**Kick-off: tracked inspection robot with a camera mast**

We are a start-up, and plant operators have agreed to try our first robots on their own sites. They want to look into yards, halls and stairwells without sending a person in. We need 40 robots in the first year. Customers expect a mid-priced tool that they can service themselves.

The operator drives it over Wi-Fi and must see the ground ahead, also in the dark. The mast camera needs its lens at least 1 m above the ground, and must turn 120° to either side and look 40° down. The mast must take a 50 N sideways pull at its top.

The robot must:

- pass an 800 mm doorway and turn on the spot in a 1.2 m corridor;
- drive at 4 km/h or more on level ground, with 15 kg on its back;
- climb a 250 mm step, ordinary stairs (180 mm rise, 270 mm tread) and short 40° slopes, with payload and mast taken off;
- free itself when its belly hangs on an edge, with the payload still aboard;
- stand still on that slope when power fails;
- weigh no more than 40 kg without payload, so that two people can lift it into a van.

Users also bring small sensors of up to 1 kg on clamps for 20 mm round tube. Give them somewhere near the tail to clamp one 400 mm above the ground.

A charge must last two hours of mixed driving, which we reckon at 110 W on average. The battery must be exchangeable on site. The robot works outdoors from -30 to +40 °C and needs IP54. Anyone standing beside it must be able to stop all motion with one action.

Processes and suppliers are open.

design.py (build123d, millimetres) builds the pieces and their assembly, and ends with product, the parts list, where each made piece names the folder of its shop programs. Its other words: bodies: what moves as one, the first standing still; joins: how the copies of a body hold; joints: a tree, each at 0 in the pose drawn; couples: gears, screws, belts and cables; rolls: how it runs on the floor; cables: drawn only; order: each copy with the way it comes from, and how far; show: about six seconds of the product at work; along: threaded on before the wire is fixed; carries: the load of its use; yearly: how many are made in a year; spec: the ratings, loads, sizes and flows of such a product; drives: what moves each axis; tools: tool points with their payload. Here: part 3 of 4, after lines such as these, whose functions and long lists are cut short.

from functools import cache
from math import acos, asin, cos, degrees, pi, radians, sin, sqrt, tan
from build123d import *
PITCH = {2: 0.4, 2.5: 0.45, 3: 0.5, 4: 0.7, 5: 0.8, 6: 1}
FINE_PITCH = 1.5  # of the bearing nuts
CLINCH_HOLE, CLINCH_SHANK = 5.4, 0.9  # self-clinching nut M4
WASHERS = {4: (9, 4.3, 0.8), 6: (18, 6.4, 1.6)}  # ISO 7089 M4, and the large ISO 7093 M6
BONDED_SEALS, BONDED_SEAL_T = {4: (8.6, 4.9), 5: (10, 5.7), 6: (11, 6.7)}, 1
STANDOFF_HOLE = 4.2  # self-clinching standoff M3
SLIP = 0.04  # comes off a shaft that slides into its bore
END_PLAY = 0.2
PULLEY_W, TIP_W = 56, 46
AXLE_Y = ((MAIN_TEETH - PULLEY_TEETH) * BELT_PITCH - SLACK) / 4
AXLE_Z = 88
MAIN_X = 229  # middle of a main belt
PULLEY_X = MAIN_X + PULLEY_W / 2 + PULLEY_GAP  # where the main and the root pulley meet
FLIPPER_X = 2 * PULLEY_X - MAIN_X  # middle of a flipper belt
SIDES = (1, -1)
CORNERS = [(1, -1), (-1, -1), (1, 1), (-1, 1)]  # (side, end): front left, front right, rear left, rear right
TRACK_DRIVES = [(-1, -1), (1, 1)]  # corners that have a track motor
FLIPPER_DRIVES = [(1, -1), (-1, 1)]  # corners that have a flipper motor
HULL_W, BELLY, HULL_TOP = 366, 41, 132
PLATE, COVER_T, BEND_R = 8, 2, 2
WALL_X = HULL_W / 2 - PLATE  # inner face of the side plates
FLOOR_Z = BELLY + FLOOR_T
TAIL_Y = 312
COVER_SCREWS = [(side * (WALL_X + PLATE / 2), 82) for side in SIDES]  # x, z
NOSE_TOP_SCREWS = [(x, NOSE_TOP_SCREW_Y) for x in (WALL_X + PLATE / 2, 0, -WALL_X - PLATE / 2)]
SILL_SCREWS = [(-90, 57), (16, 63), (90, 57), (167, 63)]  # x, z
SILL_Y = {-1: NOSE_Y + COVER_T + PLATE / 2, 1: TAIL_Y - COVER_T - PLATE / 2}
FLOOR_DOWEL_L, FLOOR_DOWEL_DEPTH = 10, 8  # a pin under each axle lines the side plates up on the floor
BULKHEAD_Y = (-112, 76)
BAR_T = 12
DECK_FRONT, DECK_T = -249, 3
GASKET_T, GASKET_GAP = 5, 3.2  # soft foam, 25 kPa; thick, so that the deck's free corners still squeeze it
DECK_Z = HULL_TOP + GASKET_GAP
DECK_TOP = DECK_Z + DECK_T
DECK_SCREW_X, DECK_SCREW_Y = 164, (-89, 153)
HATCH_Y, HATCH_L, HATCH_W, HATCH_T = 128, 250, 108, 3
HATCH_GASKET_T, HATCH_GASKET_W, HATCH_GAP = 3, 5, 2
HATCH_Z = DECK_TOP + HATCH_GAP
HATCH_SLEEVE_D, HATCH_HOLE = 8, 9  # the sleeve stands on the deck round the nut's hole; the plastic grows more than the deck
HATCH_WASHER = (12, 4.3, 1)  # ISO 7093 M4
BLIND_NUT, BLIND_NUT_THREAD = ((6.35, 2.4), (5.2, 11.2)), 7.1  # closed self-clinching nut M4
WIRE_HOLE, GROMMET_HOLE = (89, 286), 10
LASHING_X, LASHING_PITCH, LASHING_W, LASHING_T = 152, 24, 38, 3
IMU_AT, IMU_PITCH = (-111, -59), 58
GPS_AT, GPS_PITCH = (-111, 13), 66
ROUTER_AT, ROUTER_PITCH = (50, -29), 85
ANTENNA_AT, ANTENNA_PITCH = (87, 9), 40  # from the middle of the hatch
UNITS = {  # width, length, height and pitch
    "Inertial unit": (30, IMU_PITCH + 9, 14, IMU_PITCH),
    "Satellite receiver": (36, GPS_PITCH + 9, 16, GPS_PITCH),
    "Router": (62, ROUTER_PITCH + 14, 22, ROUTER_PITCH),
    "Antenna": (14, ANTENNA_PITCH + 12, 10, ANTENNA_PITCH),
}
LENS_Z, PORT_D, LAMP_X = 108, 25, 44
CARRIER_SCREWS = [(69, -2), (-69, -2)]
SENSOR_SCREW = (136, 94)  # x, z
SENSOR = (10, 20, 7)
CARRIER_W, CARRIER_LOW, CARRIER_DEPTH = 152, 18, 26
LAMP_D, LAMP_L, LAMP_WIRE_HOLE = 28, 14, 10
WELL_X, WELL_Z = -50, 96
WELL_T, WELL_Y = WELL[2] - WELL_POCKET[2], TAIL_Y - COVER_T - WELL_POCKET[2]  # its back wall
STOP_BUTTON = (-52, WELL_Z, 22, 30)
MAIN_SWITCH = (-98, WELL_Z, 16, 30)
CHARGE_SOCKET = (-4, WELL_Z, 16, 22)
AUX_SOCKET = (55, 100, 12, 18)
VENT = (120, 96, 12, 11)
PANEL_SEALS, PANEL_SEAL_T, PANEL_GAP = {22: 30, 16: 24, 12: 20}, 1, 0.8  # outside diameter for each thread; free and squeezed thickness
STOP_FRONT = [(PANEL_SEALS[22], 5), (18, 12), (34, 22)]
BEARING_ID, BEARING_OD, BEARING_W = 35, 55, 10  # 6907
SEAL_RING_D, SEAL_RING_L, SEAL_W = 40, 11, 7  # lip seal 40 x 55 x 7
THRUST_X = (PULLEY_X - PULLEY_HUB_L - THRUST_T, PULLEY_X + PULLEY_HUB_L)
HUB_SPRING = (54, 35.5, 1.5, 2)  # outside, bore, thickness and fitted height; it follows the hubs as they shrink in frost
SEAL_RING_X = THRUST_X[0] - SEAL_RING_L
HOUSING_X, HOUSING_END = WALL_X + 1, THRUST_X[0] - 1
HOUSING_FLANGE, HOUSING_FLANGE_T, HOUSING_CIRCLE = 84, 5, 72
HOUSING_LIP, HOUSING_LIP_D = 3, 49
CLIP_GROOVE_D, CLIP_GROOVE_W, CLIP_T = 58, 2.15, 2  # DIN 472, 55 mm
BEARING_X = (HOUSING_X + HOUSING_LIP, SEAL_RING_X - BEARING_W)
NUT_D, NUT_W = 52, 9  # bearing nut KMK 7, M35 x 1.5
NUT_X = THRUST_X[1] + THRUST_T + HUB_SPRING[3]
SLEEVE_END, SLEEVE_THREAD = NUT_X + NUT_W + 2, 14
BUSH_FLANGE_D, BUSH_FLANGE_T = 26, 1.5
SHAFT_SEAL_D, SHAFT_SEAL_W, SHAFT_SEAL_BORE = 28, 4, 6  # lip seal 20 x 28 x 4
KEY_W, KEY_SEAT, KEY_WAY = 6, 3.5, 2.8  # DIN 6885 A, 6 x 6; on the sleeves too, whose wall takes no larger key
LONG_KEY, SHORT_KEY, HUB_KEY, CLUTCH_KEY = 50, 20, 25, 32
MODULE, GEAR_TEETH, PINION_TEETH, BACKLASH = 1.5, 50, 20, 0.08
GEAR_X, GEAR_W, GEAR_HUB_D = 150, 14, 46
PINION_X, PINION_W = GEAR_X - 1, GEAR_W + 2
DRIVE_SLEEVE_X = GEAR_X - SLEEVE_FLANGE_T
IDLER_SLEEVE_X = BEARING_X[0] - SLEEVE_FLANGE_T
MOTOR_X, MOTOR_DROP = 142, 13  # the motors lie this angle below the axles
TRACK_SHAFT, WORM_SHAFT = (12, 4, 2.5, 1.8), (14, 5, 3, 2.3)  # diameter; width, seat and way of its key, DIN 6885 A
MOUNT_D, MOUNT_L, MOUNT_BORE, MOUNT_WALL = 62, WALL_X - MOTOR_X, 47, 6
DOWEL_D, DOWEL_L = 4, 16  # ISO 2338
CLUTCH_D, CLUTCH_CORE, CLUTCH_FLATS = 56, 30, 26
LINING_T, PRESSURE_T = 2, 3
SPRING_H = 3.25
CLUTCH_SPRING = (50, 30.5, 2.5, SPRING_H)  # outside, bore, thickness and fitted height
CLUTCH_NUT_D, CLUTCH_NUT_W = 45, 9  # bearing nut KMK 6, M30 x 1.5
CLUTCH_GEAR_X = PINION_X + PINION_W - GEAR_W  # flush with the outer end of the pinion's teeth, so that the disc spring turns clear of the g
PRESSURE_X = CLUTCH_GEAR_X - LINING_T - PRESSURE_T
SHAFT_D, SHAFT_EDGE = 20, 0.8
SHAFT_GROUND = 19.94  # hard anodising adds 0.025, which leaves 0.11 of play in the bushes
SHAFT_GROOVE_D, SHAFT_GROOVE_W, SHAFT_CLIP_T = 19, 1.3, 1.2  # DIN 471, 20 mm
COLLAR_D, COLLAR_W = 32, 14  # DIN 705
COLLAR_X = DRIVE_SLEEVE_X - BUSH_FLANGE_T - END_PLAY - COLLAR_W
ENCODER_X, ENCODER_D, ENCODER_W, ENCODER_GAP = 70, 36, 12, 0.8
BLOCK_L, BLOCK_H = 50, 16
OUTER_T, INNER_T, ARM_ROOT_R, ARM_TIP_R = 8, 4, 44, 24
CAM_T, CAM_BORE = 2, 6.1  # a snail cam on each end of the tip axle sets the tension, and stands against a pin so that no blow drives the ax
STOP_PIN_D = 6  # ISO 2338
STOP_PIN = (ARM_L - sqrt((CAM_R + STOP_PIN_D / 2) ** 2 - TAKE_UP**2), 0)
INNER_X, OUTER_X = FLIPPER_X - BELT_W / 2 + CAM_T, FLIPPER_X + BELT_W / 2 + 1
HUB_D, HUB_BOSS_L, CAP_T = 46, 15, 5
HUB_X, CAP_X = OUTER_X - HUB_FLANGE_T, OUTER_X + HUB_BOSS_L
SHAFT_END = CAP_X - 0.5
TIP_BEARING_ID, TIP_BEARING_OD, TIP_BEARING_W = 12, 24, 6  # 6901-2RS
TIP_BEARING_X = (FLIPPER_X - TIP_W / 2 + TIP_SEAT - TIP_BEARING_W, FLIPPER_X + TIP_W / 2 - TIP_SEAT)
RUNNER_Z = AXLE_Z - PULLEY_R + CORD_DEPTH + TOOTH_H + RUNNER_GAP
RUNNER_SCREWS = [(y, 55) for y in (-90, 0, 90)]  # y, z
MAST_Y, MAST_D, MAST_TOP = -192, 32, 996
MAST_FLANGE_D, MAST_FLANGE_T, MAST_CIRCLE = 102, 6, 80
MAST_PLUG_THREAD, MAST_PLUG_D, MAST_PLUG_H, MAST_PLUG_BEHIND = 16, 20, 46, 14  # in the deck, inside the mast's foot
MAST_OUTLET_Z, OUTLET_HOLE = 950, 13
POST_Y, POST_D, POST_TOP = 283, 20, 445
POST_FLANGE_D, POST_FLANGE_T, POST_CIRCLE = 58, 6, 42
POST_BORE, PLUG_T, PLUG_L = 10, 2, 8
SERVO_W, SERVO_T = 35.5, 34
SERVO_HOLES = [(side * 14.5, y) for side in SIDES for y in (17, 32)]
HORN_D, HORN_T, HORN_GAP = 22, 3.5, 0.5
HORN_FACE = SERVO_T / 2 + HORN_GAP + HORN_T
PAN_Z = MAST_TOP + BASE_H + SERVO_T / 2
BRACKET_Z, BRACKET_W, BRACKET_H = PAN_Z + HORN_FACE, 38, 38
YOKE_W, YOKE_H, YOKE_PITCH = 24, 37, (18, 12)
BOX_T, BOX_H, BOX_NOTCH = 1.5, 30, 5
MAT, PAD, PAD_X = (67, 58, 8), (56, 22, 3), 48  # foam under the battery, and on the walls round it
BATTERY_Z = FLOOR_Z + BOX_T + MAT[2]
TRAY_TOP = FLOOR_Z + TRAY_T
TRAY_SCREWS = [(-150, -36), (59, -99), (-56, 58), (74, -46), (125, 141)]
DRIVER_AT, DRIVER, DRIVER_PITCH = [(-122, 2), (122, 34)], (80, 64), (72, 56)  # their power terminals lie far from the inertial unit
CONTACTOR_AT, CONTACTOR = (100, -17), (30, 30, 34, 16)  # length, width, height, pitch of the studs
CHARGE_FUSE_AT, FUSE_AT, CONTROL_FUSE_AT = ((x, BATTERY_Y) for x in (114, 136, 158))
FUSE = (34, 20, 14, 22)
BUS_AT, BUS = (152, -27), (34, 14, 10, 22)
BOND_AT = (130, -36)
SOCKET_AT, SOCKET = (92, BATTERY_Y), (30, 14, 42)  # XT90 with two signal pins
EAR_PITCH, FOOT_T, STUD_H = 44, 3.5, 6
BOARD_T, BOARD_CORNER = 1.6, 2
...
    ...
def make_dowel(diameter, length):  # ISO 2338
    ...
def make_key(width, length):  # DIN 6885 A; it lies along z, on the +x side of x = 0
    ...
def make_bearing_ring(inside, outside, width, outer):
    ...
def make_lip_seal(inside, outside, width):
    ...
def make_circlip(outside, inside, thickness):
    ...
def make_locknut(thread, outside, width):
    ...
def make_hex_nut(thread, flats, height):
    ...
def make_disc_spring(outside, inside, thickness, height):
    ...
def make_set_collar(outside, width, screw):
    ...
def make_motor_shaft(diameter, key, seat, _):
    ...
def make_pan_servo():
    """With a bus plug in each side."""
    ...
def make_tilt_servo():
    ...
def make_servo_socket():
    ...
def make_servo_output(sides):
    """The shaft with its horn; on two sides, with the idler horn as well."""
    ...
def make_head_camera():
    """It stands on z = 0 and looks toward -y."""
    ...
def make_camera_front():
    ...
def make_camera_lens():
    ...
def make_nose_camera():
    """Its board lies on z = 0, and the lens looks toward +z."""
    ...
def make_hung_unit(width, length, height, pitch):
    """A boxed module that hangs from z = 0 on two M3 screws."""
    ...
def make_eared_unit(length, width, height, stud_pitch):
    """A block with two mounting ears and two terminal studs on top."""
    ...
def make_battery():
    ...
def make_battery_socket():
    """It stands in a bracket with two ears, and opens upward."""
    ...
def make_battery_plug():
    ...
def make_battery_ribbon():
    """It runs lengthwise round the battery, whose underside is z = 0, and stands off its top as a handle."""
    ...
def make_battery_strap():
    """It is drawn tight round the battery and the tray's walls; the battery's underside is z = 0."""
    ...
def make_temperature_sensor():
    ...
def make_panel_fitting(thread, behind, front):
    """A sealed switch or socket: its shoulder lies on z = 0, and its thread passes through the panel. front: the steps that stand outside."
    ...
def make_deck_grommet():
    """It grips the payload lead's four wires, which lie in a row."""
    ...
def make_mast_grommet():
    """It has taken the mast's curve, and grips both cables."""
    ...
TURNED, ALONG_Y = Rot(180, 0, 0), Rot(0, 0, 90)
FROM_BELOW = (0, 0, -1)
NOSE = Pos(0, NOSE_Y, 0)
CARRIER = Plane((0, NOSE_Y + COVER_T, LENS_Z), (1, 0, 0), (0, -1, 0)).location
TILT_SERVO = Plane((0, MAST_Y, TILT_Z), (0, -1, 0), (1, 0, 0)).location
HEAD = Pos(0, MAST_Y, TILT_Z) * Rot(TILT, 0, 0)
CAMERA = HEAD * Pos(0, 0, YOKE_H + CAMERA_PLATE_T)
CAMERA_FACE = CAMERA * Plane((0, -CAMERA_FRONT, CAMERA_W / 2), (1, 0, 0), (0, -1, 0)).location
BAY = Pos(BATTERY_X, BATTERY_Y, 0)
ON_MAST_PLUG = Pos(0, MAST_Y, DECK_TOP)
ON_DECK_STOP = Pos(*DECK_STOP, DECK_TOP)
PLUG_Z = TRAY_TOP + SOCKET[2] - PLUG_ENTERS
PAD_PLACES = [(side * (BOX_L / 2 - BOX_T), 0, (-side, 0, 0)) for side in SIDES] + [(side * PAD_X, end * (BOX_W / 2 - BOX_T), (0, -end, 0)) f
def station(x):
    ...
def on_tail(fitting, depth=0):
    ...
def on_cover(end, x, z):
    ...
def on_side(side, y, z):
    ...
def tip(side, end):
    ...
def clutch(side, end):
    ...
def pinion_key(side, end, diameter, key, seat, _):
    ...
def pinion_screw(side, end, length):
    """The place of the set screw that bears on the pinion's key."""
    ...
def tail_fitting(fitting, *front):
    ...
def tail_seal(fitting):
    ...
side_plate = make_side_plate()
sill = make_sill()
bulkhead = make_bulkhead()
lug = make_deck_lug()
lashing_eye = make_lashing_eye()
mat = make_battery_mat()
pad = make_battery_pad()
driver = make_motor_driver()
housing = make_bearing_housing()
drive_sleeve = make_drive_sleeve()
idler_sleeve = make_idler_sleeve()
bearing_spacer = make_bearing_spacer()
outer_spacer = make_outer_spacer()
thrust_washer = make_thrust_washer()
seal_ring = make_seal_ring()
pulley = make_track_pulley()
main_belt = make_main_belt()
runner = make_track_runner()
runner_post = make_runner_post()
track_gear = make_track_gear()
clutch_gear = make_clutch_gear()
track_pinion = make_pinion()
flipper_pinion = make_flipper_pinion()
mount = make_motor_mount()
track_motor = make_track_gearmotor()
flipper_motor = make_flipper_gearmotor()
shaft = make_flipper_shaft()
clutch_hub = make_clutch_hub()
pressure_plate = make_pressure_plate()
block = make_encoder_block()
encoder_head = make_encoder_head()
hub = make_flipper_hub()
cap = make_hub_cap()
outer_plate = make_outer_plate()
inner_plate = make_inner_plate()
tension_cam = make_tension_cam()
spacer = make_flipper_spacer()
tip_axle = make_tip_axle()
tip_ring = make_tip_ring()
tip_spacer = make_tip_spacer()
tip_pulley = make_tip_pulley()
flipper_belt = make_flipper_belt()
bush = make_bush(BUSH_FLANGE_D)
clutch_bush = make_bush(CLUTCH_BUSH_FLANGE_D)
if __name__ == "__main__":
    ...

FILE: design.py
    bush_seats = [(CORNERS, station(SLEEVE_END - SHAFT_SEAL_BORE + BUSH_FLANGE_T) * TURNED), (TRACK_DRIVES, station(DRIVE_SLEEVE_X - BUSH_FLANGE_T))]
    clinch_nut = make_clinch_nut()
    blind_nut = make_blind_nut()
    tip_screw = make_flanged_screw()
    lamp = make_stepped(((LAMP_D - 0.2, LAMP_L), (PORT_D - 0.6, LAMP_L + COVER_T)))
    key_seat = BEARING_ID / 2 - KEY_SEAT
    shaft_seat = SHAFT_D / 2 - KEY_SEAT
    assembly = Compound(children=[
        # Hull
        *[Plane.YZ.offset(x).location * side_plate for x in (WALL_X, -HULL_W / 2)],  # Side plate
        Pos(0, 0, BELLY) * make_floor(),  # Floor-1
        NOSE * make_nose_cover(),  # Nose cover-1
        Pos(0, TAIL_Y, 0) * Rot(0, 0, 180) * make_tail_cover(),  # Tail cover-1
        *[Pos(0, y, FLOOR_Z) * Rot(0, 0, 90 + 90 * end) * sill for end, y in SILL_Y.items()],  # Sill
        *[Pos(0, y + PLATE / 2, FLOOR_Z) * Rot(90, 0, 0) * bulkhead for y in BULKHEAD_Y],  # Bulkhead
        *[Pos(side * WALL_X, y, DECK_Z - BAR_T) * Rot(0, 0, 90 - 90 * side) * lug for side in SIDES for y in DECK_SCREW_Y],  # Deck lug
        Pos(0, MAST_Y, DECK_Z - BAR_T) * make_mast_bar(),  # Mast bar-1
        Pos(0, POST_Y, DECK_Z - BAR_T) * make_post_bar(),  # Post bar-1
        Pos(0, 0, DECK_Z - GASKET_T) * make_deck_gasket(),  # Deck gasket-1
        Pos(0, 0, DECK_Z) * make_deck(),  # Deck-1
        Pos(0, HATCH_Y, HATCH_Z - HATCH_GASKET_T) * make_hatch_gasket(),  # Hatch gasket-1
        Pos(0, HATCH_Y, HATCH_Z) * make_hatch(),  # Hatch-1
        *[facing((x, y, BELLY), FROM_BELOW) * make_sunk_screw(4, 12) for x, y in FLOOR_SCREWS],  # Floor screw
        *[Pos(x, y, BELLY) * make_dowel(DOWEL_D, FLOOR_DOWEL_L) for x, y in FLOOR_DOWELS],  # Floor dowel
        *[facing((x, y, BELLY), FROM_BELOW) * make_sunk_screw(4, 12) for x, y in SILL_FLOOR_SCREWS + BLOCK_SCREWS],  # Sill screw
        *[facing((x, y, BELLY), FROM_BELOW) * make_sunk_screw(4, 8) for x, y in TRAY_SCREWS + BOX_SCREWS],  # Tray screw
        *[on_side(side, y, z) * make_cap_screw(4, 16) for side in SIDES for y, z in FRAME_SCREWS],  # Frame screw
        *[on_cover(end, x, z) * make_button_screw(4, 10) for end in (-1, 1) for x, z in COVER_SCREWS],  # Cover screw
        *[on_cover(end, x, z) * make_button_screw(3, 8) for end in (-1, 1) for x, z in SILL_SCREWS],  # Cover foot screw
        *[Pos(x, y, HULL_TOP) * make_button_screw(3, 8) for x, y in NOSE_TOP_SCREWS],  # Nose top screw
        *[Pos(x, y, DECK_TOP) * make_bonded_seal(5) for x, y in DECK_SCREWS],  # Deck screw seal
        *[Pos(x, y, DECK_TOP + BONDED_SEAL_T) * make_button_screw(5, 12) for x, y in DECK_SCREWS],  # Deck screw, thread lock
        *[Pos(side * LASHING_X, y, DECK_TOP) * Rot(0, 0, turn) * lashing_eye for y, turn in zip(BULKHEAD_Y, (180, 0)) for side in SIDES],  # Lashing eye
        *[Pos(x, y, DECK_TOP + LASHING_T) * make_bonded_seal(4) for x, y in LASHING_SCREWS],  # Lashing screw seal
        *[Pos(x, y, DECK_TOP + LASHING_T + BONDED_SEAL_T) * make_button_screw(4, 16) for x, y in LASHING_SCREWS],  # Lashing screw, thread lock
        *[Pos(x, y, DECK_Z) * TURNED * blind_nut for x, y in HATCH_NUTS],  # Hatch nut
        *[Pos(x, y, DECK_TOP) * make_ring(HATCH_SLEEVE_D, 4.3, HATCH_GAP + HATCH_T) for x, y in HATCH_NUTS],  # Hatch sleeve
        *[Pos(x, y, HATCH_Z + HATCH_T) * make_ring(*HATCH_WASHER) for x, y in HATCH_NUTS],  # Hatch washer
        *[Pos(x, y, HATCH_Z + HATCH_T + HATCH_WASHER[2]) * make_button_screw(4, 12) for x, y in HATCH_NUTS],  # Hatch screw
        # Nose and tail fittings
        CARRIER * make_camera_carrier(),  # Camera carrier-1
        CARRIER * make_window(),  # Window-1
        *[CARRIER * Pos(x, y, -LAMP_L) * lamp for x, y in LAMPS],  # Lamp
        CARRIER * station(-CARRIER_DEPTH) * make_nose_camera(),  # Nose camera-1
        *[CARRIER * place * station(2) * make_cap_screw(2, 6) for place in CARRIER_BACK_M2],  # Nose camera screw
        *[on_cover(-1, x, z) * make_button_screw(3, 8) for x, z in [(x, LENS_Z + z) for x, z in CARRIER_SCREWS] + [SENSOR_SCREW]],  # Carrier screw
        CARRIER * Pos(SENSOR_SCREW[0], SENSOR_SCREW[1] - LENS_Z) * make_temperature_sensor(),  # Temperature sensor-1
        Plane((WELL_X, TAIL_Y - COVER_T, WELL_Z), (-1, 0, 0), (0, 1, 0)).location * make_switch_well(),  # Switch well-1
        *[facing((x, TAIL_Y, z), (0, 1, 0)) * make_button_screw(3, 8) for x, z in WELL_SCREWS],  # Well screw
        tail_fitting(STOP_BUTTON, *STOP_FRONT),  # Stop button-1
        tail_fitting(MAIN_SWITCH, (PANEL_SEALS[16], 3), (13, 6)),  # Main switch-1
        tail_fitting(CHARGE_SOCKET, (PANEL_SEALS[16], 3), (18, 14)),  # Charge socket-1
        tail_fitting(AUX_SOCKET, (PANEL_SEALS[12], 3), (13, 10)),  # Auxiliary socket-1
        tail_fitting(VENT, (PANEL_SEALS[12], 6)),  # Vent-1
        tail_seal(STOP_BUTTON),  # Panel seal M22-1
        *[tail_seal(f) for f in (MAIN_SWITCH, CHARGE_SOCKET)],  # Panel seal M16
        *[tail_seal(f) for f in (AUX_SOCKET, VENT)],  # Panel seal M12
        on_tail(STOP_BUTTON, WELL_T + 4) * make_hex_nut(22, 27, 4),  # Panel nut M22-1
        *[on_tail(f, WELL_T + 3) * make_hex_nut(16, 19, 3) for f in (MAIN_SWITCH, CHARGE_SOCKET)],  # Panel nut M16
        *[on_tail(f, COVER_T + 3) * make_hex_nut(12, 15, 3) for f in (AUX_SOCKET, VENT)],  # Panel nut M12
        Pos(*WIRE_HOLE, DECK_Z - 1.5) * make_deck_grommet(),  # Deck grommet-1
        ON_MAST_PLUG * station(PANEL_GAP) * make_panel_fitting(MAST_PLUG_THREAD, MAST_PLUG_BEHIND + PANEL_GAP, [(PANEL_SEALS[16], 3), (MAST_PLUG_D, MAST_PLUG_H)]),  # Mast connector-1
        ON_MAST_PLUG * make_ring(PANEL_SEALS[16], MAST_PLUG_THREAD, PANEL_SEAL_T),  # Connector seal-1
        ON_MAST_PLUG * station(-DECK_T - 3) * make_hex_nut(16, 19, 3),  # Connector nut-1
        ON_DECK_STOP * station(PANEL_GAP) * make_panel_fitting(STOP_BUTTON[2], STOP_BUTTON[3] + PANEL_GAP, STOP_FRONT),  # Deck stop button-1
        ON_DECK_STOP * make_ring(PANEL_SEALS[22], STOP_BUTTON[2], PANEL_SEAL_T),  # Deck stop seal-1
        ON_DECK_STOP * station(-DECK_T - 4) * make_hex_nut(22, 27, 4),  # Deck stop nut-1
        # Battery and electronics
        BAY * station(FLOOR_Z) * make_battery_tray(),  # Battery tray-1
        *[Pos(x, y, FLOOR_Z + BOX_T) * clinch_nut for x, y in BOX_SCREWS],  # Tray nut
        *[BAY * Pos(side * PAD_X, 0, FLOOR_Z + BOX_T) * Rot(0, 0, 90 - 90 * side) * mat for side in SIDES],  # Battery mat
        *[BAY * Plane((x, y, FLOOR_Z + BOX_H - PAD[1] / 2), (way[1], -way[0], 0), way).location * pad for x, y, way in PAD_PLACES],  # Battery pad
        BAY * station(BATTERY_Z) * make_battery(),  # Battery-1
        BAY * station(BATTERY_Z) * make_battery_ribbon(),  # Lifting ribbon-1
        BAY * station(BATTERY_Z) * make_battery_strap(),  # Battery strap-1
        Pos(*SOCKET_AT, TRAY_TOP) * ALONG_Y * make_battery_socket(),  # Battery socket-1
        Pos(*SOCKET_AT, PLUG_Z) * ALONG_Y * make_battery_plug(),  # Battery plug-1
        Pos(0, 0, FLOOR_Z) * make_electronics_tray(),  # Electronics tray-1
        *[Pos(x, y, FLOOR_Z) * make_ring(STANDOFF_HOLE, 3, STANDOFF_L) for x, y in STANDOFFS],  # Standoff
        Pos(*CONTROLLER_AT, BOARD_Z) * make_controller_board(),  # Controller board-1
        Pos(*CONVERTER_AT, BOARD_Z) * make_converter_board(),  # Converter board-1
        *[Pos(x, y, BOARD_Z + BOARD_T) * make_button_screw(3, 6) for x, y in STANDOFFS],  # Board screw
        *[Pos(x, y, TRAY_TOP) * driver for x, y in DRIVER_AT],  # Motor driver
        Pos(*CONTACTOR_AT, TRAY_TOP) * make_eared_unit(*CONTACTOR),  # Contactor-1
        Pos(*FUSE_AT, TRAY_TOP) * ALONG_Y * make_eared_unit(*FUSE),  # Fuse-1
        Pos(*CONTROL_FUSE_AT, TRAY_TOP) * ALONG_Y * make_eared_unit(*FUSE),  # Control fuse-1
        Pos(*CHARGE_FUSE_AT, TRAY_TOP) * ALONG_Y * make_eared_unit(*FUSE),  # Charge fuse-1
        Pos(*BUS_AT, TRAY_TOP) * ALONG_Y * make_eared_unit(*BUS),  # Bus bar-1
        Pos(*BOND_AT, TRAY_TOP) * make_ring(*WASHERS[4]),  # Bond washer-1
        Pos(*BOND_AT, TRAY_TOP + WASHERS[4][2]) * make_cap_screw(4, 5),  # Bond screw-1
        *[Pos(x, y, TRAY_TOP + FOOT_T) * make_button_screw(3, 8) for x, y in EQUIPMENT_SCREWS],  # Equipment screw
        Pos(*IMU_AT, DECK_Z) * make_hung_unit(*UNITS["Inertial unit"]),  # Inertial unit-1
        Pos(*GPS_AT, DECK_Z) * make_hung_unit(*UNITS["Satellite receiver"]),  # Satellite receiver-1
        Pos(*ROUTER_AT, DECK_Z) * make_hung_unit(*UNITS["Router"]),  # Router-1
        Pos(ANTENNA_AT[0], HATCH_Y + ANTENNA_AT[1], HATCH_Z) * make_hung_unit(*UNITS["Antenna"]),  # Antenna-1
        *[Pos(x, y, DECK_TOP) * make_button_screw(3, 8) for x, y in UNIT_SCREWS],  # Module screw
        *[Pos(x, HATCH_Y + y, HATCH_Z + HATCH_T) * make_button_screw(3, 8) for x, y in ANTENNA_SCREWS],  # Antenna screw
        # Corner cartridges
        *[corner(*c) * station(HOUSING_X) * housing for c in CORNERS],  # Bearing housing
        *[corner(*c) * Pos(x, y, HULL_W / 2 + HOUSING_FLANGE_T) * make_cap_screw(4, 12) for c in CORNERS for x, y in HOUSING_HOLES],  # Housing screw
        *[corner(*c) * station(x) * make_bearing_ring(BEARING_ID, BEARING_OD, BEARING_W, True) for c in CORNERS for x in BEARING_X],  # Axle bearing outer
        *[corner(*c) * station(x) * make_bearing_ring(BEARING_ID, BEARING_OD, BEARING_W, False) for c in CORNERS for x in BEARING_X],  # Axle bearing inner
        *[corner(*c) * station(BEARING_X[0] + BEARING_W) * bearing_spacer for c in CORNERS],  # Bearing spacer
        *[corner(*c) * station(BEARING_X[0] + BEARING_W) * outer_spacer for c in CORNERS],  # Outer spacer

        *[corner(*c) * station(SEAL_RING_X + END_PLAY - 0.05) * make_circlip(CLIP_GROOVE_D, HOUSING_LIP_D, CLIP_T) for c in CORNERS],  # Housing circlip
        *[corner(*c) * station(HOUSING_END - SEAL_W) * make_lip_seal(SEAL_RING_D, BEARING_OD, SEAL_W) for c in CORNERS],  # Axle seal
        *[corner(*c) * station(SEAL_RING_X) * seal_ring for c in CORNERS],  # Seal ring
        *[corner(*c) * station(DRIVE_SLEEVE_X) * drive_sleeve for c in TRACK_DRIVES],  # Drive sleeve
        *[corner(*c) * station(IDLER_SLEEVE_X) * idler_sleeve for c in FLIPPER_DRIVES],  # Idler sleeve
        *[corner(*c) * seat * bush for corners, seat in bush_seats for c in corners],  # Shaft bush
        *[corner(*c) * station(IDLER_SLEEVE_X - BUSH_FLANGE_T) * clutch_bush for c in FLIPPER_DRIVES],  # Clutch bush
        *[corner(*c) * station(SLEEVE_END - SHAFT_SEAL_W) * make_lip_seal(SHAFT_GROUND, SHAFT_SEAL_D, SHAFT_SEAL_W) for c in CORNERS],  # Shaft seal
        *[corner(*c) * station(PULLEY_X) * way * pulley for c in CORNERS for way in (TURNED, Rot())],  # Track pulley
        *[corner(*c) * Pos(key_seat, 0, PULLEY_X) * make_key(KEY_W, LONG_KEY) for c in CORNERS],  # Pulley key
        *[corner(*c) * station(x) * thrust_washer for c in CORNERS for x in THRUST_X],  # Thrust washer
        *[corner(*c) * station(NUT_X) * TURNED * make_disc_spring(*HUB_SPRING) for c in CORNERS],  # Hub spring
        *[corner(*c) * station(NUT_X) * make_locknut(BEARING_ID - SLIP, NUT_D, NUT_W) for c in CORNERS],  # Sleeve locknut
        *[corner(*c) * station(GEAR_X) * track_gear for c in TRACK_DRIVES],  # Track gear
        *[corner(*c) * Pos(key_seat, 0, GEAR_KEY_X) * make_key(KEY_W, SHORT_KEY) for c in TRACK_DRIVES],  # Gear key
        # Main tracks
        *[Plane.YZ.offset(side * MAIN_X).location * Pos(0, AXLE_Z) * main_belt for side in SIDES],  # Main belt
        *[Plane.YZ.offset(side * MAIN_X).location * Pos(0, RUNNER_Z) * runner for side in SIDES],  # Track runner
        *[on_side(side, y, z) * runner_post for side in SIDES for y, z in RUNNER_SCREWS],  # Runner post
        *[on_side(side, y, z) * station(-PLATE) * TURNED * make_cap_screw(6, 20) for side in SIDES for y, z in RUNNER_SCREWS],  # Runner post screw
        *[on_side(side, y, z) * station(RUNNER_POST_L) * make_ring(*WASHERS[6]) for side in SIDES for y, z in RUNNER_SCREWS],  # Runner washer
        *[on_side(side, y, z) * station(RUNNER_POST_L + WASHERS[6][2]) * make_button_screw(6, 12) for side in SIDES for y, z in RUNNER_SCREWS],  # Runner screw, thread lock
        # Gearmotors
        *[motor(*c) * station(MOTOR_X) * mount for c in CORNERS],  # Motor mount
        *[motor(*c) * Pos(x, y, HULL_W / 2) * make_cap_screw(4, 16) for c in CORNERS for x, y in MOUNT_SCREWS],  # Mount screw
        *[motor(*c) * Pos(x, y, HULL_W / 2 - DOWEL_L) * make_dowel(DOWEL_D, DOWEL_L) for c in CORNERS for x, y in MOUNT_DOWELS],  # Mount dowel
        *[motor(*c) * Pos(x, y, MOTOR_X + MOUNT_WALL) * make_sunk_screw(4, 12) for c in CORNERS for x, y in MOTOR_HOLES],  # Motor screw, thread lock
        *[motor(*c) * station(MOTOR_X) * track_motor for c in TRACK_DRIVES],  # Track gearmotor
        *[pinion(*c) * station(MOTOR_X) * make_motor_shaft(*TRACK_SHAFT) for c in TRACK_DRIVES],  # Track gearmotor output
        *[motor(*c) * station(MOTOR_X) * flipper_motor for c in FLIPPER_DRIVES],  # Flipper gearmotor
        *[pinion(*c) * station(MOTOR_X) * make_motor_shaft(*WORM_SHAFT) for c in FLIPPER_DRIVES],  # Flipper gearmotor output
        *[pinion(*c) * station(PINION_X) * track_pinion for c in TRACK_DRIVES],  # Pinion
        *[pinion(*c) * station(PINION_X) * flipper_pinion for c in FLIPPER_DRIVES],  # Flipper pinion
        *[pinion_key(*c, *TRACK_SHAFT) for c in TRACK_DRIVES],  # Pinion key
        *[pinion_key(*c, *WORM_SHAFT) for c in FLIPPER_DRIVES],  # Flipper pinion key
        *[pinion_screw(*c, 5) * make_set_screw(3, 5) for c in CORNERS],  # Pinion set screw, thread lock
        # Flipper shafts and clutches
        *[arm(*c) * station(-SHAFT_END) * shaft for c in FLIPPER_DRIVES],  # Flipper shaft
        *[clutch(*c) * clutch_hub for c in FLIPPER_DRIVES],  # Clutch hub
        *[arm(*c) * Pos(shaft_seat, 0, CLUTCH_KEY_X) * make_key(KEY_W, CLUTCH_KEY) for c in FLIPPER_DRIVES],  # Clutch key
        *[clutch(*c) * CLUTCH_SCREW * station(16 - (CLUTCH_D - SHAFT_GROUND) / 2) * make_set_screw(4, 16) for c in FLIPPER_DRIVES],  # Clutch set screw, thread lock
        *[corner(*c) * station(CLUTCH_GEAR_X) * clutch_gear for c in FLIPPER_DRIVES],  # Clutch gear
        *[corner(*c) * station(x) * make_ring(CLUTCH_D, CLUTCH_CORE + 0.2, LINING_T) for c in FLIPPER_DRIVES for x in (CLUTCH_GEAR_X + GEAR_W, CLUTCH_GEAR_X - LINING_T)],  # Friction lining
        *[arm(*c) * station(PRESSURE_X) * pressure_plate for c in FLIPPER_DRIVES],  # Pressure plate
        *[arm(*c) * station(PRESSURE_X - SPRING_H) * make_disc_spring(*CLUTCH_SPRING) for c in FLIPPER_DRIVES],  # Disc spring
        *[arm(*c) * station(PRESSURE_X - SPRING_H - CLUTCH_NUT_W) * make_locknut(CLUTCH_CORE - SLIP, CLUTCH_NUT_D, CLUTCH_NUT_W) for c in FLIPPER_DRIVES],  # Clutch locknut
        *[arm(*c) * station(-COLLAR_X - COLLAR_W) * make_set_collar(COLLAR_D, COLLAR_W, 6) for c in FLIPPER_DRIVES],  # Shaft collar
        *[arm(*c) * facing((SHAFT_GROUND / 2 + 6, 0, -COLLAR_X - COLLAR_W / 2), (1, 0, 0)) * make_set_screw(6, 6) for c in FLIPPER_DRIVES],  # Collar set screw, thread lock
        *[arm(*c) * station(ENCODER_X - ENCODER_W / 2) * make_set_collar(ENCODER_D, ENCODER_W, 4) for c in FLIPPER_DRIVES],  # Encoder ring
        *[arm(*c) * facing((SHAFT_GROUND / 2 + 6, 0, ENCODER_X), (1, 0, 0)) * make_set_screw(4, 6) for c in FLIPPER_DRIVES],  # Encoder set screw, thread lock
        *[Pos(side * ENCODER_X, end * AXLE_Y, FLOOR_Z) * block for side, end in FLIPPER_DRIVES],  # Encoder block
        *[Pos(side * ENCODER_X, end * AXLE_Y, FLOOR_Z + BLOCK_H) * encoder_head for side, end in FLIPPER_DRIVES],  # Encoder head
        *[Pos(side * ENCODER_X, end * AXLE_Y + y, FLOOR_Z + BLOCK_H + FOOT_T) * make_button_screw(3, 8) for side, end in FLIPPER_DRIVES for _, y in BLOCK_M3],  # Encoder screw
        # Flippers
        *[arm(*c) * station(HUB_X - SHAFT_CLIP_T) * make_circlip(SHAFT_GROOVE_D + 4, SHAFT_GROOVE_D, SHAFT_CLIP_T) for c in CORNERS],  # Shaft circlip
        *[arm(*c) * Pos(shaft_seat, 0, HUB_KEY_X) * make_key(KEY_W, HUB_KEY) for c in CORNERS],  # Hub key
        *[arm(*c) * station(HUB_X) * hub for c in CORNERS],  # Flipper hub
        *[arm(*c) * station(CAP_X) * cap for c in CORNERS],  # Hub cap
        *[arm(*c) * station(CAP_X + CAP_T) * make_sunk_screw(6, 16) for c in CORNERS],  # Hub cap screw, thread lock
        *[arm(*c) * station(OUTER_X) * outer_plate for c in CORNERS],  # Outer plate
        *[arm(*c) * station(INNER_X) * inner_plate for c in CORNERS],  # Inner plate
        *[arm(*c) * Pos(x, y, OUTER_X + OUTER_T) * make_button_screw(5, 20) for c in CORNERS for x, y in HUB_HOLES + SPACERS],  # Outer plate screw, thread lock
        *[arm(*c) * Pos(x, y, INNER_X) * TURNED * make_button_screw(5, 12) for c in CORNERS for x, y in SPACERS],  # Inner plate screw, thread lock
        *[arm(*c) * Pos(x, y, INNER_X + INNER_T) * spacer for c in CORNERS for x, y in SPACERS],  # Flipper spacer
        *[tip(*c) * station(TIP_AXLE_X) * tip_axle for c in CORNERS],  # Tip axle
        *[tip(*c) * station(INNER_X + INNER_T) * tip_ring for c in CORNERS],  # Tip ring
        *[tip(*c) * station(TIP_BEARING_X[0] + TIP_BEARING_W) * tip_spacer for c in CORNERS],  # Tip spacer
        *[arm(*c) * Pos(*STOP_PIN, OUTER_X) * make_dowel(STOP_PIN_D, OUTER_T + CAM_T) for c in CORNERS],  # Outer stop pin
        *[arm(*c) * Pos(*STOP_PIN, INNER_X - CAM_T) * make_dowel(STOP_PIN_D, INNER_T + CAM_T) for c in CORNERS],  # Inner stop pin
        *[tip(*c) * station(x) * Rot(0, 0, 180) * tension_cam for c in CORNERS for x in (OUTER_X + OUTER_T, INNER_X - CAM_T)],  # Tension cam
        *[tip(*c) * place * tip_screw for c in CORNERS for place in (station(OUTER_X + OUTER_T + CAM_T), station(INNER_X - CAM_T) * TURNED)],  # Tip screw, thread lock
        *[tip(*c) * station(x) * make_bearing_ring(TIP_BEARING_ID, TIP_BEARING_OD, TIP_BEARING_W, True) for c in CORNERS for x in TIP_BEARING_X],  # Tip bearing outer
        *[tip(*c) * station(x) * make_bearing_ring(TIP_BEARING_ID, TIP_BEARING_OD, TIP_BEARING_W, False) for c in CORNERS for x in TIP_BEARING_X],  # Tip bearing inner
        *[tip(*c) * station(FLIPPER_X - TIP_W / 2) * tip_pulley for c in CORNERS],  # Tip pulley
        *[arm(side, end) * station(FLIPPER_X) * Rot(180 + 90 * end - 90 * side * end, 0, 0) * flipper_belt for side, end in CORNERS],  # Flipper belt
        # Mast and post
        Pos(0, MAST_Y, DECK_TOP) * make_mast_flange(),  # Mast flange-1
        Pos(0, MAST_Y, MAST_Z) * make_mast(),  # Mast-1
        *[Pos(x, MAST_Y + y, DECK_TOP + MAST_FLANGE_T) * make_bonded_seal(6) for x, y in MAST_HOLES],  # Mast screw seal
        *[Pos(x, MAST_Y + y, DECK_TOP + MAST_FLANGE_T + BONDED_SEAL_T) * make_button_screw(6, 20) for x, y in MAST_HOLES],  # Mast screw, thread lock
        Pos(0, MAST_Y, MAST_OUTLET_Z) * make_mast_grommet(),  # Mast grommet-1
        Pos(0, POST_Y, DECK_TOP) * make_post_flange(),  # Post flange-1
        Pos(0, POST_Y, POST_Z) * make_post(),  # Post-1
        Pos(0, POST_Y, POST_TOP - PLUG_T - PLUG_L) * make_post_plug(),  # Post plug-1
        *[Pos(x, y, DECK_TOP + POST_FLANGE_T) * make_bonded_seal(4) for x, y in POST_SCREWS],  # Post screw seal
        *[Pos(x, y, DECK_TOP + POST_FLANGE_T + BONDED_SEAL_T) * make_button_screw(4, 16) for x, y in POST_SCREWS],  # Post screw, thread lock
        # Head
        Pos(0, MAST_Y, MAST_TOP) * make_head_base(),  # Head base-1
        *[Pos(0, MAST_Y, MAST_Z) * place * make_button_screw(4, 10) for place in MAST_SCREWS],  # Head screw, thread lock
        Pos(0, MAST_Y, PAN_Z) * make_pan_servo(),  # Pan servo-1
        Pos(0, MAST_Y, PAN_Z) * make_servo_output((1,)),  # Pan servo horn-1
        *[facing((x, MAST_Y + y, MAST_TOP), FROM_BELOW) * make_cap_screw(2.5, 16) for x, y in SERVO_HOLES],  # Pan servo screw, thread lock
        Pos(0, MAST_Y, BRACKET_Z) * make_pan_bracket(),  # Pan bracket-1
        *[Pos(x, MAST_Y + y, BRACKET_Z + COVER_T) * make_cap_screw(2, 5) for x, y in HORN_HOLES],  # Pan horn screw, thread lock
        TILT_SERVO * make_tilt_servo(),  # Tilt servo-1
        TILT_SERVO * make_servo_socket(),  # Tilt servo socket-1
        HEAD * Rot(0, 90, 0) * make_servo_output((1, -1)),  # Tilt servo horn-1
        *[facing((side * (SERVO_T / 2 + COVER_T), MAST_Y + y, BRACKET_Z + z), (side, 0, 0)) * make_cap_screw(2.5, 6) for side in SIDES for y, z in BRACKET_HOLES],  # Tilt servo screw, thread lock
        HEAD * station(YOKE_H) * TURNED * make_tilt_yoke(),  # Tilt yoke-1
        *[HEAD * facing((side * (HORN_FACE + COVER_T), y, z), (side, 0, 0)) * make_cap_screw(2, 5) for side in SIDES for y, z in HORN_HOLES],  # Tilt horn screw, thread lock
        HEAD * station(YOKE_H) * make_camera_plate(),  # Camera plate-1
        *[HEAD * facing((x, y, YOKE_H - COVER_T), FROM_BELOW) * make_button_screw(3, 6) for x, y in YOKE_SCREWS],  # Yoke screw, thread lock
        *[HEAD * facing((x, y, YOKE_H), FROM_BELOW) * make_button_screw(3, 10) for x, y in CAMERA_SCREWS],  # Camera screw, thread lock
        CAMERA * make_head_camera(),  # Head camera-1
        CAMERA_FACE * make_camera_front(),  # Head camera front-1
        CAMERA_FACE * make_camera_lens(),  # Head camera lens-1
    ])


# The product

ALLOY, SHEET, STRONG_ALLOY, STAINLESS, GEAR_STEEL = "aluminium 6061-T6", "aluminium 5052-H32", "aluminium 7075-T6", "stainless steel 304", "alloy steel 42CrMo4"
BLACK, BRIGHT = "#1e1e20 paint", "aluminium"


def made(material, finish, *names):
    return {name: {"folder": name.lower().replace(" ", "_"), "material": material, "finish": finish} for name in names}


def standard(size, *names, finish="stainless steel"):
    return {name: {"bought": size, "finish": finish} for name in names}


def unit(name, finish, grams, material="aluminium", **more):
    return {"bought": name, "finish": finish, "material": material, "grams": grams, **more}


def thread(size, start, end, pitch=None, male=False):
    return {"male": male, "d": size, "pitch": pitch or PITCH[size], "from": list(start), "to": list(end)}


def threads(size, points, start, end):
    return [thread(size, (x, y, start), (x, y, end)) for x, y in points]


def hung(name, label, grams):
    pitch = UNITS[name][3]
    return {name: unit(label, "dark grey plastic", grams, "ABS", threads=threads(3, [(0, -pitch / 2), (0, pitch / 2)], 0, -6))}


def panel(label, finish, grams, fitting):
    return unit(label, finish, grams, "PA6", threads=[thread(fitting[2], (0, 0, 0), (0, 0, -10), 1, True)])


TRACK_MOTOR = (
    "DC motor 24 V 80 W with planetary gearhead 45 mm, 14:1, 420 rpm, with spring-applied brake 0.5 N m (released by 12 V 4 W), "
    "quadrature encoder, winding thermistor and suppression capacitors"
)
FLIPPER_MOTOR = (
    "DC motor 24 V 80 W with self-locking worm gear, 480:1, 12 rpm, 20 N m rated, 32 N m peak, 40 N m held, "
    "with quadrature encoder, winding thermistor and suppression capacitors"
)
SERVO = "bus servo MX-28 size, 12 V, 193:1, 2.5 N m, with absolute encoder"
ZOOM_CAMERA = "zoom camera 50 x 50 x 100, Ethernet, 12 V 4 W"
RING_ENCODER = "absolute magnetic ring encoder, 20 mm bore, 5 V, PWM output"
AXLE_BEARING = "sealed ball bearing 6907-2RS, 35 x 55 x 10"
TIP_BEARING = "sealed ball bearing 6901-2RS, 12 x 24 x 6"
SERVO_THREADS = threads(2.5, SERVO_HOLES, SERVO_T / 2, SERVO_T / 2 - 5) + threads(2.5, SERVO_HOLES, -SERVO_T / 2, 5 - SERVO_T / 2)
HORN_THREADS = [threads(2, HORN_HOLES, way * HORN_FACE, way * (HORN_FACE - HORN_T)) for way in (1, -1)]

pieces = {
    **made(ALLOY, BLACK, "Side plate", "Camera carrier", "Switch well", "Bearing housing"),
    **made(SHEET, BLACK, "Floor", "Nose cover", "Tail cover", "Deck", "Pan bracket"),
    **made(ALLOY, BRIGHT, "Sill", "Bulkhead", "Deck lug", "Mast bar", "Post bar", "Bearing spacer", "Outer spacer", "Motor mount", "Encoder block", "Runner post"),
    **made(ALLOY, BRIGHT, "Flipper hub", "Hub cap", "Flipper spacer", "Tip spacer", "Head base", "Camera plate"),
    **made(ALLOY, "anodised aluminium", "Outer plate", "Inner plate"),
    **made(SHEET, BRIGHT, "Battery tray", "Electronics tray", "Tilt yoke"),
    **made(STRONG_ALLOY, "hard anodised aluminium", "Drive sleeve", "Idler sleeve", "Flipper shaft"),
    **made(GEAR_STEEL, "blackened steel", "Track gear", "Clutch gear", "Pinion", "Flipper pinion", "Clutch hub", "Pressure plate"),
    **made(STAINLESS, "stainless steel", "Seal ring", "Thrust washer", "Tip axle", "Tip ring", "Tension cam", "Mast", "Mast flange", "Post", "Post flange", "Post plug", "Lashing eye"),
    **made("acetal (POM)", "black plastic", "Track pulley", "Tip pulley"),
    **made("HDPE", "black plastic", "Track runner"),
    **made("foam", "black rubber", "Deck gasket", "Hatch gasket", "Battery mat", "Battery pad"),  # closed-cell EPDM sponge
    **made("ASA", "#55595a plastic", "Hatch"),
    **made("acrylic", "clear", "Window"),
    **made("FR4", "green plastic", "Controller board", "Converter board"),
    **standard("ISO10642 M4x12", "Floor screw", "Sill screw", "Motor screw, thread lock"),
    **standard("ISO10642 M4x8", "Tray screw"),
    **standard("ISO10642 M6x16", "Hub cap screw, thread lock"),
    **standard("ISO4762 M2x5", "Pan horn screw, thread lock", "Tilt horn screw, thread lock"),
    **standard("ISO4762 M2x6", "Nose camera screw"),
    **standard("ISO4762 M2.5x6", "Tilt servo screw, thread lock"),
    **standard("ISO4762 M2.5x16", "Pan servo screw, thread lock"),
    **standard("ISO4762 M4x5", "Bond screw"),
    **standard("ISO4762 M4x12", "Housing screw"),
    **standard("ISO4762 M4x16", "Frame screw", "Mount screw"),
    **standard("ISO4762 M6x20", "Runner post screw"),
    **standard("ISO7380 M6x12", "Runner screw, thread lock"),
    **standard("ISO7089 M4", "Bond washer"),
    **standard("ISO7380 M3x6", "Board screw", "Yoke screw, thread lock"),
    **standard("ISO7380 M3x8", "Cover foot screw", "Nose top screw", "Carrier screw", "Well screw", "Module screw", "Antenna screw", "Encoder screw", "Equipment screw"),
    **standard("ISO7380 M3x10", "Camera screw, thread lock"),
    **standard("ISO7380 M4x10", "Cover screw", "Head screw, thread lock"),
    **standard("ISO7380 M4x12", "Hatch screw"),
    **standard("ISO7380 M4x16", "Post screw, thread lock", "Lashing screw, thread lock"),
    **standard("ISO7380 M5x12", "Deck screw, thread lock", "Inner plate screw, thread lock"),
    **standard("ISO7380 M5x20", "Outer plate screw, thread lock"),
    **standard("ISO7380 M6x20", "Mast screw, thread lock"),
    **standard("ISO4026 M3x5", "Pinion set screw, thread lock"),
    **standard("ISO4026 M4x6", "Encoder set screw, thread lock"),
    **standard("ISO4026 M4x16", "Clutch set screw, thread lock"),
    **standard("ISO4026 M6x6", "Collar set screw, thread lock"),
    **standard("ISO2338 4x10", "Floor dowel"),
    **standard("ISO2338 4x16", "Mount dowel"),
    **standard("ISO2338 6x6", "Inner stop pin"),
    **standard("ISO2338 6x10", "Outer stop pin"),
    **standard("CLINCH M4", "Tray nut"),
    **standard("STANDOFF M3x10", "Standoff"),
    "Hatch washer": unit("large washer ISO 7093 M4, 12 x 4.3 x 1", "stainless steel", 0.8, STAINLESS),
    "Runner washer": unit("large washer ISO 7093 M6, 18 x 6.4 x 1.6", "stainless steel", 2.8, STAINLESS),
    "Tip screw, thread lock": unit("flanged button head screw ISO 7380-2 M6 x 20", "stainless steel", 6.3, STAINLESS, threads=[thread(6, (0, 0, 0), (0, 0, -20), male=True)]),
    "Hatch nut": unit("closed self-clinching nut M4", "stainless steel", 1.5, STAINLESS, threads=threads(4, [(0, 0)], -CLINCH_SHANK, BLIND_NUT_THREAD - CLINCH_SHANK)),
    **{f"{name} screw seal": unit(f"bonded seal washer M{size}, stainless with an NBR lip", "stainless steel", 0.4, STAINLESS) for name, size in (("Post", 4), ("Lashing", 4), ("Deck", 5), ("Mast", 6))},
    "Axle bearing outer": unit(AXLE_BEARING, "steel", 50, "steel"),
    "Axle bearing inner": unit(AXLE_BEARING, "steel", 25, "steel"),
    "Tip bearing outer": unit(TIP_BEARING, "steel", 8, "steel"),
    "Tip bearing inner": unit(TIP_BEARING, "steel", 3, "steel"),
    "Housing circlip": unit("internal circlip DIN 472 55 x 2", "blackened steel", 8, "spring steel", flexible=True),
    "Shaft circlip": unit("external retaining clip DIN 471 20 x 1.2", "blackened steel", 1.2, "spring steel", flexible=True),
    "Axle seal": unit("radial lip seal 40 x 55 x 7, NBR", "black rubber", 12, "rubber NBR"),
    "Shaft seal": unit("radial lip seal 20 x 28 x 4, NBR", "black rubber", 2, "rubber NBR"),
    "Shaft bush": unit("flanged polymer plain bearing 20 x 23 x 21.5, flange 26, E10 in an H7 seat", "dark grey plastic", 3.5, "acetal (POM)"),  # a filled bearing grade that takes up no water
    "Clutch bush": unit("flanged plain bearing of filled PEEK, 20 x 23 x 21.5, flange 30, pv 1.3 MPa m/s, E10 in an H7 seat", "black plastic", 3.8, "PEEK"),
    "Pulley key": unit("parallel key DIN 6885 A 6 x 6 x 50", "steel", 14, "steel C45"),
    "Gear key": unit("parallel key DIN 6885 A 6 x 6 x 20", "steel", 5, "steel C45"),
    "Clutch key": unit("parallel key DIN 6885 A 6 x 6 x 32", "steel", 8.7, "steel C45"),
    "Hub key": unit("parallel key DIN 6885 A 6 x 6 x 25", "steel", 6.7, "steel C45"),
    "Pinion key": unit("parallel key DIN 6885 A 4 x 4 x 20", "steel", 2.5, "steel C45"),
    "Flipper pinion key": unit("parallel key DIN 6885 A 5 x 5 x 20", "steel", 3.7, "steel C45"),
    "Hub spring": unit("stainless disc spring 54 x 35.5 x 1.5, 3 high when free, 2,200 N as fitted", "stainless steel", 15, "stainless spring steel 301"),
    "Sleeve locknut": unit("self-locking bearing nut KMK 7, M35 x 1.5", "zinc steel", 65, "steel", threads=[thread(BEARING_ID - SLIP, (0, 0, 0), (0, 0, NUT_W), FINE_PITCH)]),
    "Clutch locknut": unit("self-locking bearing nut KMK 6, M30 x 1.5", "zinc steel", 43, "steel", threads=[thread(CLUTCH_CORE - SLIP, (0, 0, 0), (0, 0, CLUTCH_NUT_W), FINE_PITCH)]),
    "Friction lining": unit("torque limiter friction lining 56 x 30 x 2", "#6b5a44 plastic", 7, "phenolic laminate"),
    "Disc spring": unit("torque limiter disc spring 50 x 30.5 x 2.5, 3.8 high when free, 5,900 N as fitted", "blackened steel", 24, "spring steel"),
    "Shaft collar": unit("set collar DIN 705 A20", "zinc steel", 52, "steel", threads=[thread(6, (COLLAR_D / 2, 0, COLLAR_W / 2), (SHAFT_D / 2, 0, COLLAR_W / 2))]),
    "Encoder ring": unit(RING_ENCODER, "dark grey plastic", 28, threads=[thread(4, (ENCODER_D / 2, 0, ENCODER_W / 2), (SHAFT_D / 2, 0, ENCODER_W / 2))]),
    "Encoder head": unit(RING_ENCODER, "black plastic", 6, "PA6"),
    "Main belt": unit("toothed track belt HTD 8M, 8 mm pitch, 1440 x 60, steel cords, with cleats and centre guide", "#4b4c40 rubber", 540, "TPU"),
    "Flipper belt": unit("toothed track belt HTD 8M, 8 mm pitch, 832 x 60, steel cords, with cleats and centre guide", "#4b4c40 rubber", 310, "TPU"),
    "Track gearmotor": unit(TRACK_MOTOR, "zinc steel", 980, "steel", threads=threads(4, MOTOR_HOLES, 0, -8)),
    "Track gearmotor output": unit(TRACK_MOTOR, "steel", 45, "steel"),
    "Flipper gearmotor": unit(FLIPPER_MOTOR, "zinc steel", 1230, "steel", threads=threads(4, MOTOR_HOLES, 0, -8)),
    "Flipper gearmotor output": unit(FLIPPER_MOTOR, "steel", 60, "steel"),
    "Pan servo": unit(SERVO, "black plastic", 66, "PA6-GF30", threads=SERVO_THREADS),
    "Pan servo horn": unit(SERVO, BRIGHT, 6, threads=HORN_THREADS[0]),
    "Tilt servo": unit(SERVO + ", and idler horn", "black plastic", 66, "PA6-GF30", threads=SERVO_THREADS),
    "Tilt servo socket": unit(SERVO + ", and idler horn", "#e6dcc0 plastic", 1, "PA6"),
    "Tilt servo horn": unit(SERVO + ", and idler horn", BRIGHT, 10, threads=HORN_THREADS[0] + HORN_THREADS[1]),
    "Head camera": unit(ZOOM_CAMERA, "#5a9be0 paint", 250, threads=threads(3, CAMERA_SCREWS, 0, 4.5)),
    "Head camera front": unit(ZOOM_CAMERA, BLACK, 10),
    "Head camera lens": unit(ZOOM_CAMERA, "#101418 plastic", 70, "glass"),
    "Nose camera": unit("network board camera 640 x 480 with microphone, 12 V 2 W", "black plastic", 25, "FR4"),
    "Lamp": unit("sealed LED lamp 28 mm, 12 V 1 W", "#e4dee6 plastic", 14, "PC"),
    "Temperature sensor": unit("screw-on temperature sensor, NTC 10k, with two-core cable", BRIGHT, 3.5, threads=threads(3, [(0, 0)], 0, -SENSOR[2])),
    "Stop button": panel("emergency stop button 22 mm, latching, normally closed, IP67, 24 V 3 A", "#c0281e plastic", 45, STOP_BUTTON),
    "Main switch": panel("latching push switch 16 mm, IP67, 24 V 5 A", "black plastic", 15, MAIN_SWITCH),
    "Charge socket": panel("charge socket, 2 poles, 5 A, IP67, with cap", "black plastic", 20, CHARGE_SOCKET),
    "Auxiliary socket": panel("blind socket M12, IP67, with the payload lead's four-pole plug parked on it", "black plastic", 15, AUX_SOCKET),
    "Vent": panel("membrane vent plug M12, IP67", "black plastic", 3, VENT),
    **{f"Panel nut M{d}": unit(f"panel nut M{d} x 1", "zinc steel", grams, "steel", threads=[thread(d, (0, 0, 0), (0, 0, high), 1)]) for d, high, grams in ((22, 4, 7.5), (16, 3, 2.5), (12, 3, 1.8))},
    **{f"Panel seal M{d}": unit(f"flat seal {d} x {outside} x {PANEL_SEAL_T}, EPDM", "black rubber", 0.2, "rubber EPDM") for d, outside in PANEL_SEALS.items()},
    "Mast connector": panel("panel socket M16, 12 poles, 3 A, IP67, with the mast's plug screwed on", "black plastic", 40, (0, 0, MAST_PLUG_THREAD)),
    "Hatch sleeve": unit("spacer sleeve 8 x 4.3 x 5", "stainless steel", 1.4, STAINLESS),
    "Deck grommet": unit("closed rubber grommet for a 10 mm hole in 3 mm sheet, pierced by its wires", "black rubber", 1, "rubber EPDM"),
    "Mast grommet": unit("closed rubber grommet for a 13 mm hole in 2 mm sheet, pierced by its cables", "black rubber", 1, "rubber EPDM"),
    "Battery": unit("lithium-polymer battery 22.2 V 10 Ah, with protection and balancing board, thermistor and leads", "#2a4a8a plastic", 1300, "PVC"),
    "Battery plug": unit("keyed battery plug XT90 with two signal pins, 45 A", "#e0b020 plastic", 12, "PA6"),
    "Battery socket": unit("keyed battery socket XT90 with two signal pins, 45 A, in its bracket", "#e0b020 plastic", 25, "PA6"),
    "Battery strap": unit("hook-and-loop strap 25 mm", "black fabric", 8, "fabric"),
    "Lifting ribbon": unit("polyester webbing loop 20 mm", "black fabric", 7, "fabric"),
    "Motor driver": unit("dual motor driver 6 to 30 V, 2 x 25 A, with current sensing and a set limit on each channel, two-way serial, on its heat sink", "#30343a paint", 120),
    "Contactor": unit("contactor 70 A, coil 12 V 1.6 W", "black plastic", 45, "PA6"),
    "Fuse": unit("fuse 40 A 32 V in its holder", "black plastic", 30, "PA6"),
    **{name: unit("fuse 5 A 32 V in its holder", "black plastic", 30, "PA6") for name in ("Control fuse", "Charge fuse")},
    "Bus bar": unit("negative terminal block 100 A", "black plastic", 25, "PA6"),
    **hung("Inertial unit", "nine-axis inertial sensor module, 5 V", 25),
    **hung("Satellite receiver", "satellite receiver module 5 Hz, 5 V", 35),
    **hung("Router", "802.11n router with serial port and two Ethernet ports, one of which feeds its camera, 12 V 4 W", 110),
    **hung("Antenna", "combined Wi-Fi and satellite antenna", 20),
}

pieces["Connector seal"], pieces["Connector nut"] = pieces["Panel seal M16"], pieces["Panel nut M16"]
pieces["Deck stop button"], pieces["Deck stop seal"], pieces["Deck stop nut"] = pieces["Stop button"], pieces["Panel seal M22"], pieces["Panel nut M22"]
for name, start in (("Drive sleeve", DRIVE_SLEEVE_X), ("Idler sleeve", IDLER_SLEEVE_X)):
    pieces[name]["threads"] = [thread(BEARING_ID - SLIP, (0, 0, SLEEVE_END - start), (0, 0, SLEEVE_END - start - SLEEVE_THREAD), FINE_PITCH, True)]
pieces["Clutch hub"]["threads"] = [thread(CLUTCH_CORE - SLIP, (0, 0, 0), (0, 0, CLUTCH_THREAD), FINE_PITCH, True)]

# How many copies a corner, a side or an axle has; for the rest, how many there are
EACH = {
    "Housing screw": len(HOUSING_HOLES), "Axle bearing outer": 2, "Axle bearing inner": 2, "Track pulley": 2, "Thrust washer": 2, "Friction lining": 2,
    "Mount screw": len(MOUNT_SCREWS), "Mount dowel": len(MOUNT_DOWELS), "Motor screw, thread lock": len(MOTOR_HOLES),
    "Outer plate screw, thread lock": len(HUB_HOLES + SPACERS), "Inner plate screw, thread lock": len(SPACERS), "Flipper spacer": len(SPACERS), "Tip screw, thread lock": 2, "Tension cam": 2, "Tip bearing outer": 2, "Tip bearing inner": 2,
    "Runner post": len(RUNNER_SCREWS), "Runner post screw": len(RUNNER_SCREWS), "Runner washer": len(RUNNER_SCREWS), "Runner screw, thread lock": len(RUNNER_SCREWS), "Frame screw": len(FRAME_SCREWS),
    "Cover screw": len(COVER_SCREWS), "Cover foot screw": len(SILL_SCREWS), "Floor screw": len(FLOOR_SCREWS), "Sill screw": len(SILL_FLOOR_SCREWS + BLOCK_SCREWS),
    "Tray screw": len(TRAY_SCREWS + BOX_SCREWS), "Standoff": len(STANDOFFS), "Board screw": len(STANDOFFS), "Equipment screw": len(EQUIPMENT_SCREWS), "Module screw": len(UNIT_SCREWS),
    "Sill": 2, "Bulkhead": 2, "Deck lug": 4, "Deck screw, thread lock": 4, "Deck screw seal": 4, "Hatch nut": 2, "Hatch sleeve": 2, "Hatch washer": 2, "Hatch screw": 2, "Antenna screw": 2, "Nose top screw": 3, "Carrier screw": 3, "Nose camera screw": 4, "Lamp": 2,
    "Lashing eye": 4, "Lashing screw seal": len(LASHING_SCREWS), "Lashing screw, thread lock": len(LASHING_SCREWS),
    "Post screw seal": 3, "Post screw, thread lock": 3, "Tray nut": 2, "Battery mat": 2, "Battery pad": len(PAD_PLACES), "Motor driver": 2, "Encoder block": 2, "Encoder head": 2, "Encoder screw": 4,
    "Well screw": len(WELL_SCREWS), "Panel nut M16": 2, "Panel nut M12": 2, "Panel seal M16": 2, "Panel seal M12": 2,
    "Mast screw seal": 4, "Mast screw, thread lock": 4, "Head screw, thread lock": 2, "Pan servo screw, thread lock": 4, "Pan horn screw, thread lock": 4, "Tilt servo screw, thread lock": 8, "Tilt horn screw, thread lock": 8, "Yoke screw, thread lock": 4, "Camera screw, thread lock": 4,
}


def own(k, *names):
    """The copies of these pieces that belong to corner, side or axle k."""
    return [f"{name}-{k * EACH.get(name, 1) + n + 1}" for name in names for n in range(EACH.get(name, 1))]


def every(*names):
    return own(0, *names)


def put(copies, way=None, travel=40, **more):
    return {"put": copies, **({"from": list(way), "travel": travel} if way else {}), **more}


def group(name, *steps):
    return {"group": name, "steps": list(steps)}


def direction(place, *local):
    return [round(a - b, 4) for a, b in zip((place * Pos(*local)).position, place.position)]


X, Y, Z = (1, 0, 0), (0, 1, 0), (0, 0, 1)
FRONT = (0, -1, 0)
WHEEL = ["left idler", "right track", "left track", "right idler"]
PLACE = ["front left", "front right", "rear left", "rear right"]
PAIR = ["front flippers", "rear flippers"]

RATIO = GEAR_TEETH / PINION_TEETH
TRACK_PIECES = ("Drive sleeve", "Track gear", "Track gearmotor", "Track gearmotor output", "Pinion", "Pinion key")
FLIPPER_PIECES = ("Idler sleeve", "Clutch gear", "Flipper gearmotor", "Flipper gearmotor output", "Flipper pinion", "Flipper pinion key")
# Rated at 2.75 A, peak at the drivers' limit, speed at 24 V.
TRACK_DRIVE = {"rated": 2.8, "peak": 12.5, "speed": 1008, "brake": True}
FLIPPER_DRIVE = {"rated": 48, "peak": 78, "speed": 29}
bodies, joins, joints, couples, drives = {"hull": ["Floor-1"]}, [], [], [], []
cartridge_steps, axle_steps, motor_steps, track_steps, flipper_steps = {1: [], -1: []}, [], [], [], []

for e, (side, end) in enumerate(FLIPPER_DRIVES):
    out, back, place = (side, 0, 0), (-side, 0, 0), arm(side, end)
    shaft_copy, hub_copy = own(e, "Flipper shaft", "Clutch hub")
    linings = own(e, "Friction lining")
    # The clutch gear slips on its hub under overload, and otherwise turns with the shaft
    bodies[PAIR[e]] = own(e, "Flipper shaft", "Clutch hub", "Clutch key", "Clutch set screw, thread lock", "Clutch gear", "Friction lining", "Pressure plate", "Disc spring", "Clutch locknut", "Shaft collar", "Collar set screw, thread lock", "Encoder ring", "Encoder set screw, thread lock")
    # Either pair turns all round; the controller keeps both from folding in at once, where they would meet
    joints.append({"name": PAIR[e], "type": "hinge", "on": "hull", "moves": PAIR[e], "at": [0, end * AXLE_Y, AXLE_Z], "axis": [end, 0, 0]})
    axle_steps += [
        group(f"clutch {e + 1}", put([hub_copy]), *[put([copy], back, 50) for copy in [linings[0], *own(e, "Clutch gear"), linings[1], *own(e, "Pressure plate", "Disc spring", "Clutch locknut")]]),
        group(
            f"axle {e + 1}", put([shaft_copy]), put(own(e, "Clutch key"), direction(place, 1, 0, 0)), put([f"@clutch {e + 1}"], out, 230), put(own(e, "Clutch set screw, thread lock"), direction(place, -1, 0, 0)),
            put(own(e, "Encoder ring"), back, 440), put(own(e, "Shaft collar"), back, 230), put(own(e, "Encoder set screw, thread lock", "Collar set screw, thread lock"), direction(place, 1, 0, 0)),
        ),
        put([f"@axle {e + 1}"], X, 360),
    ]
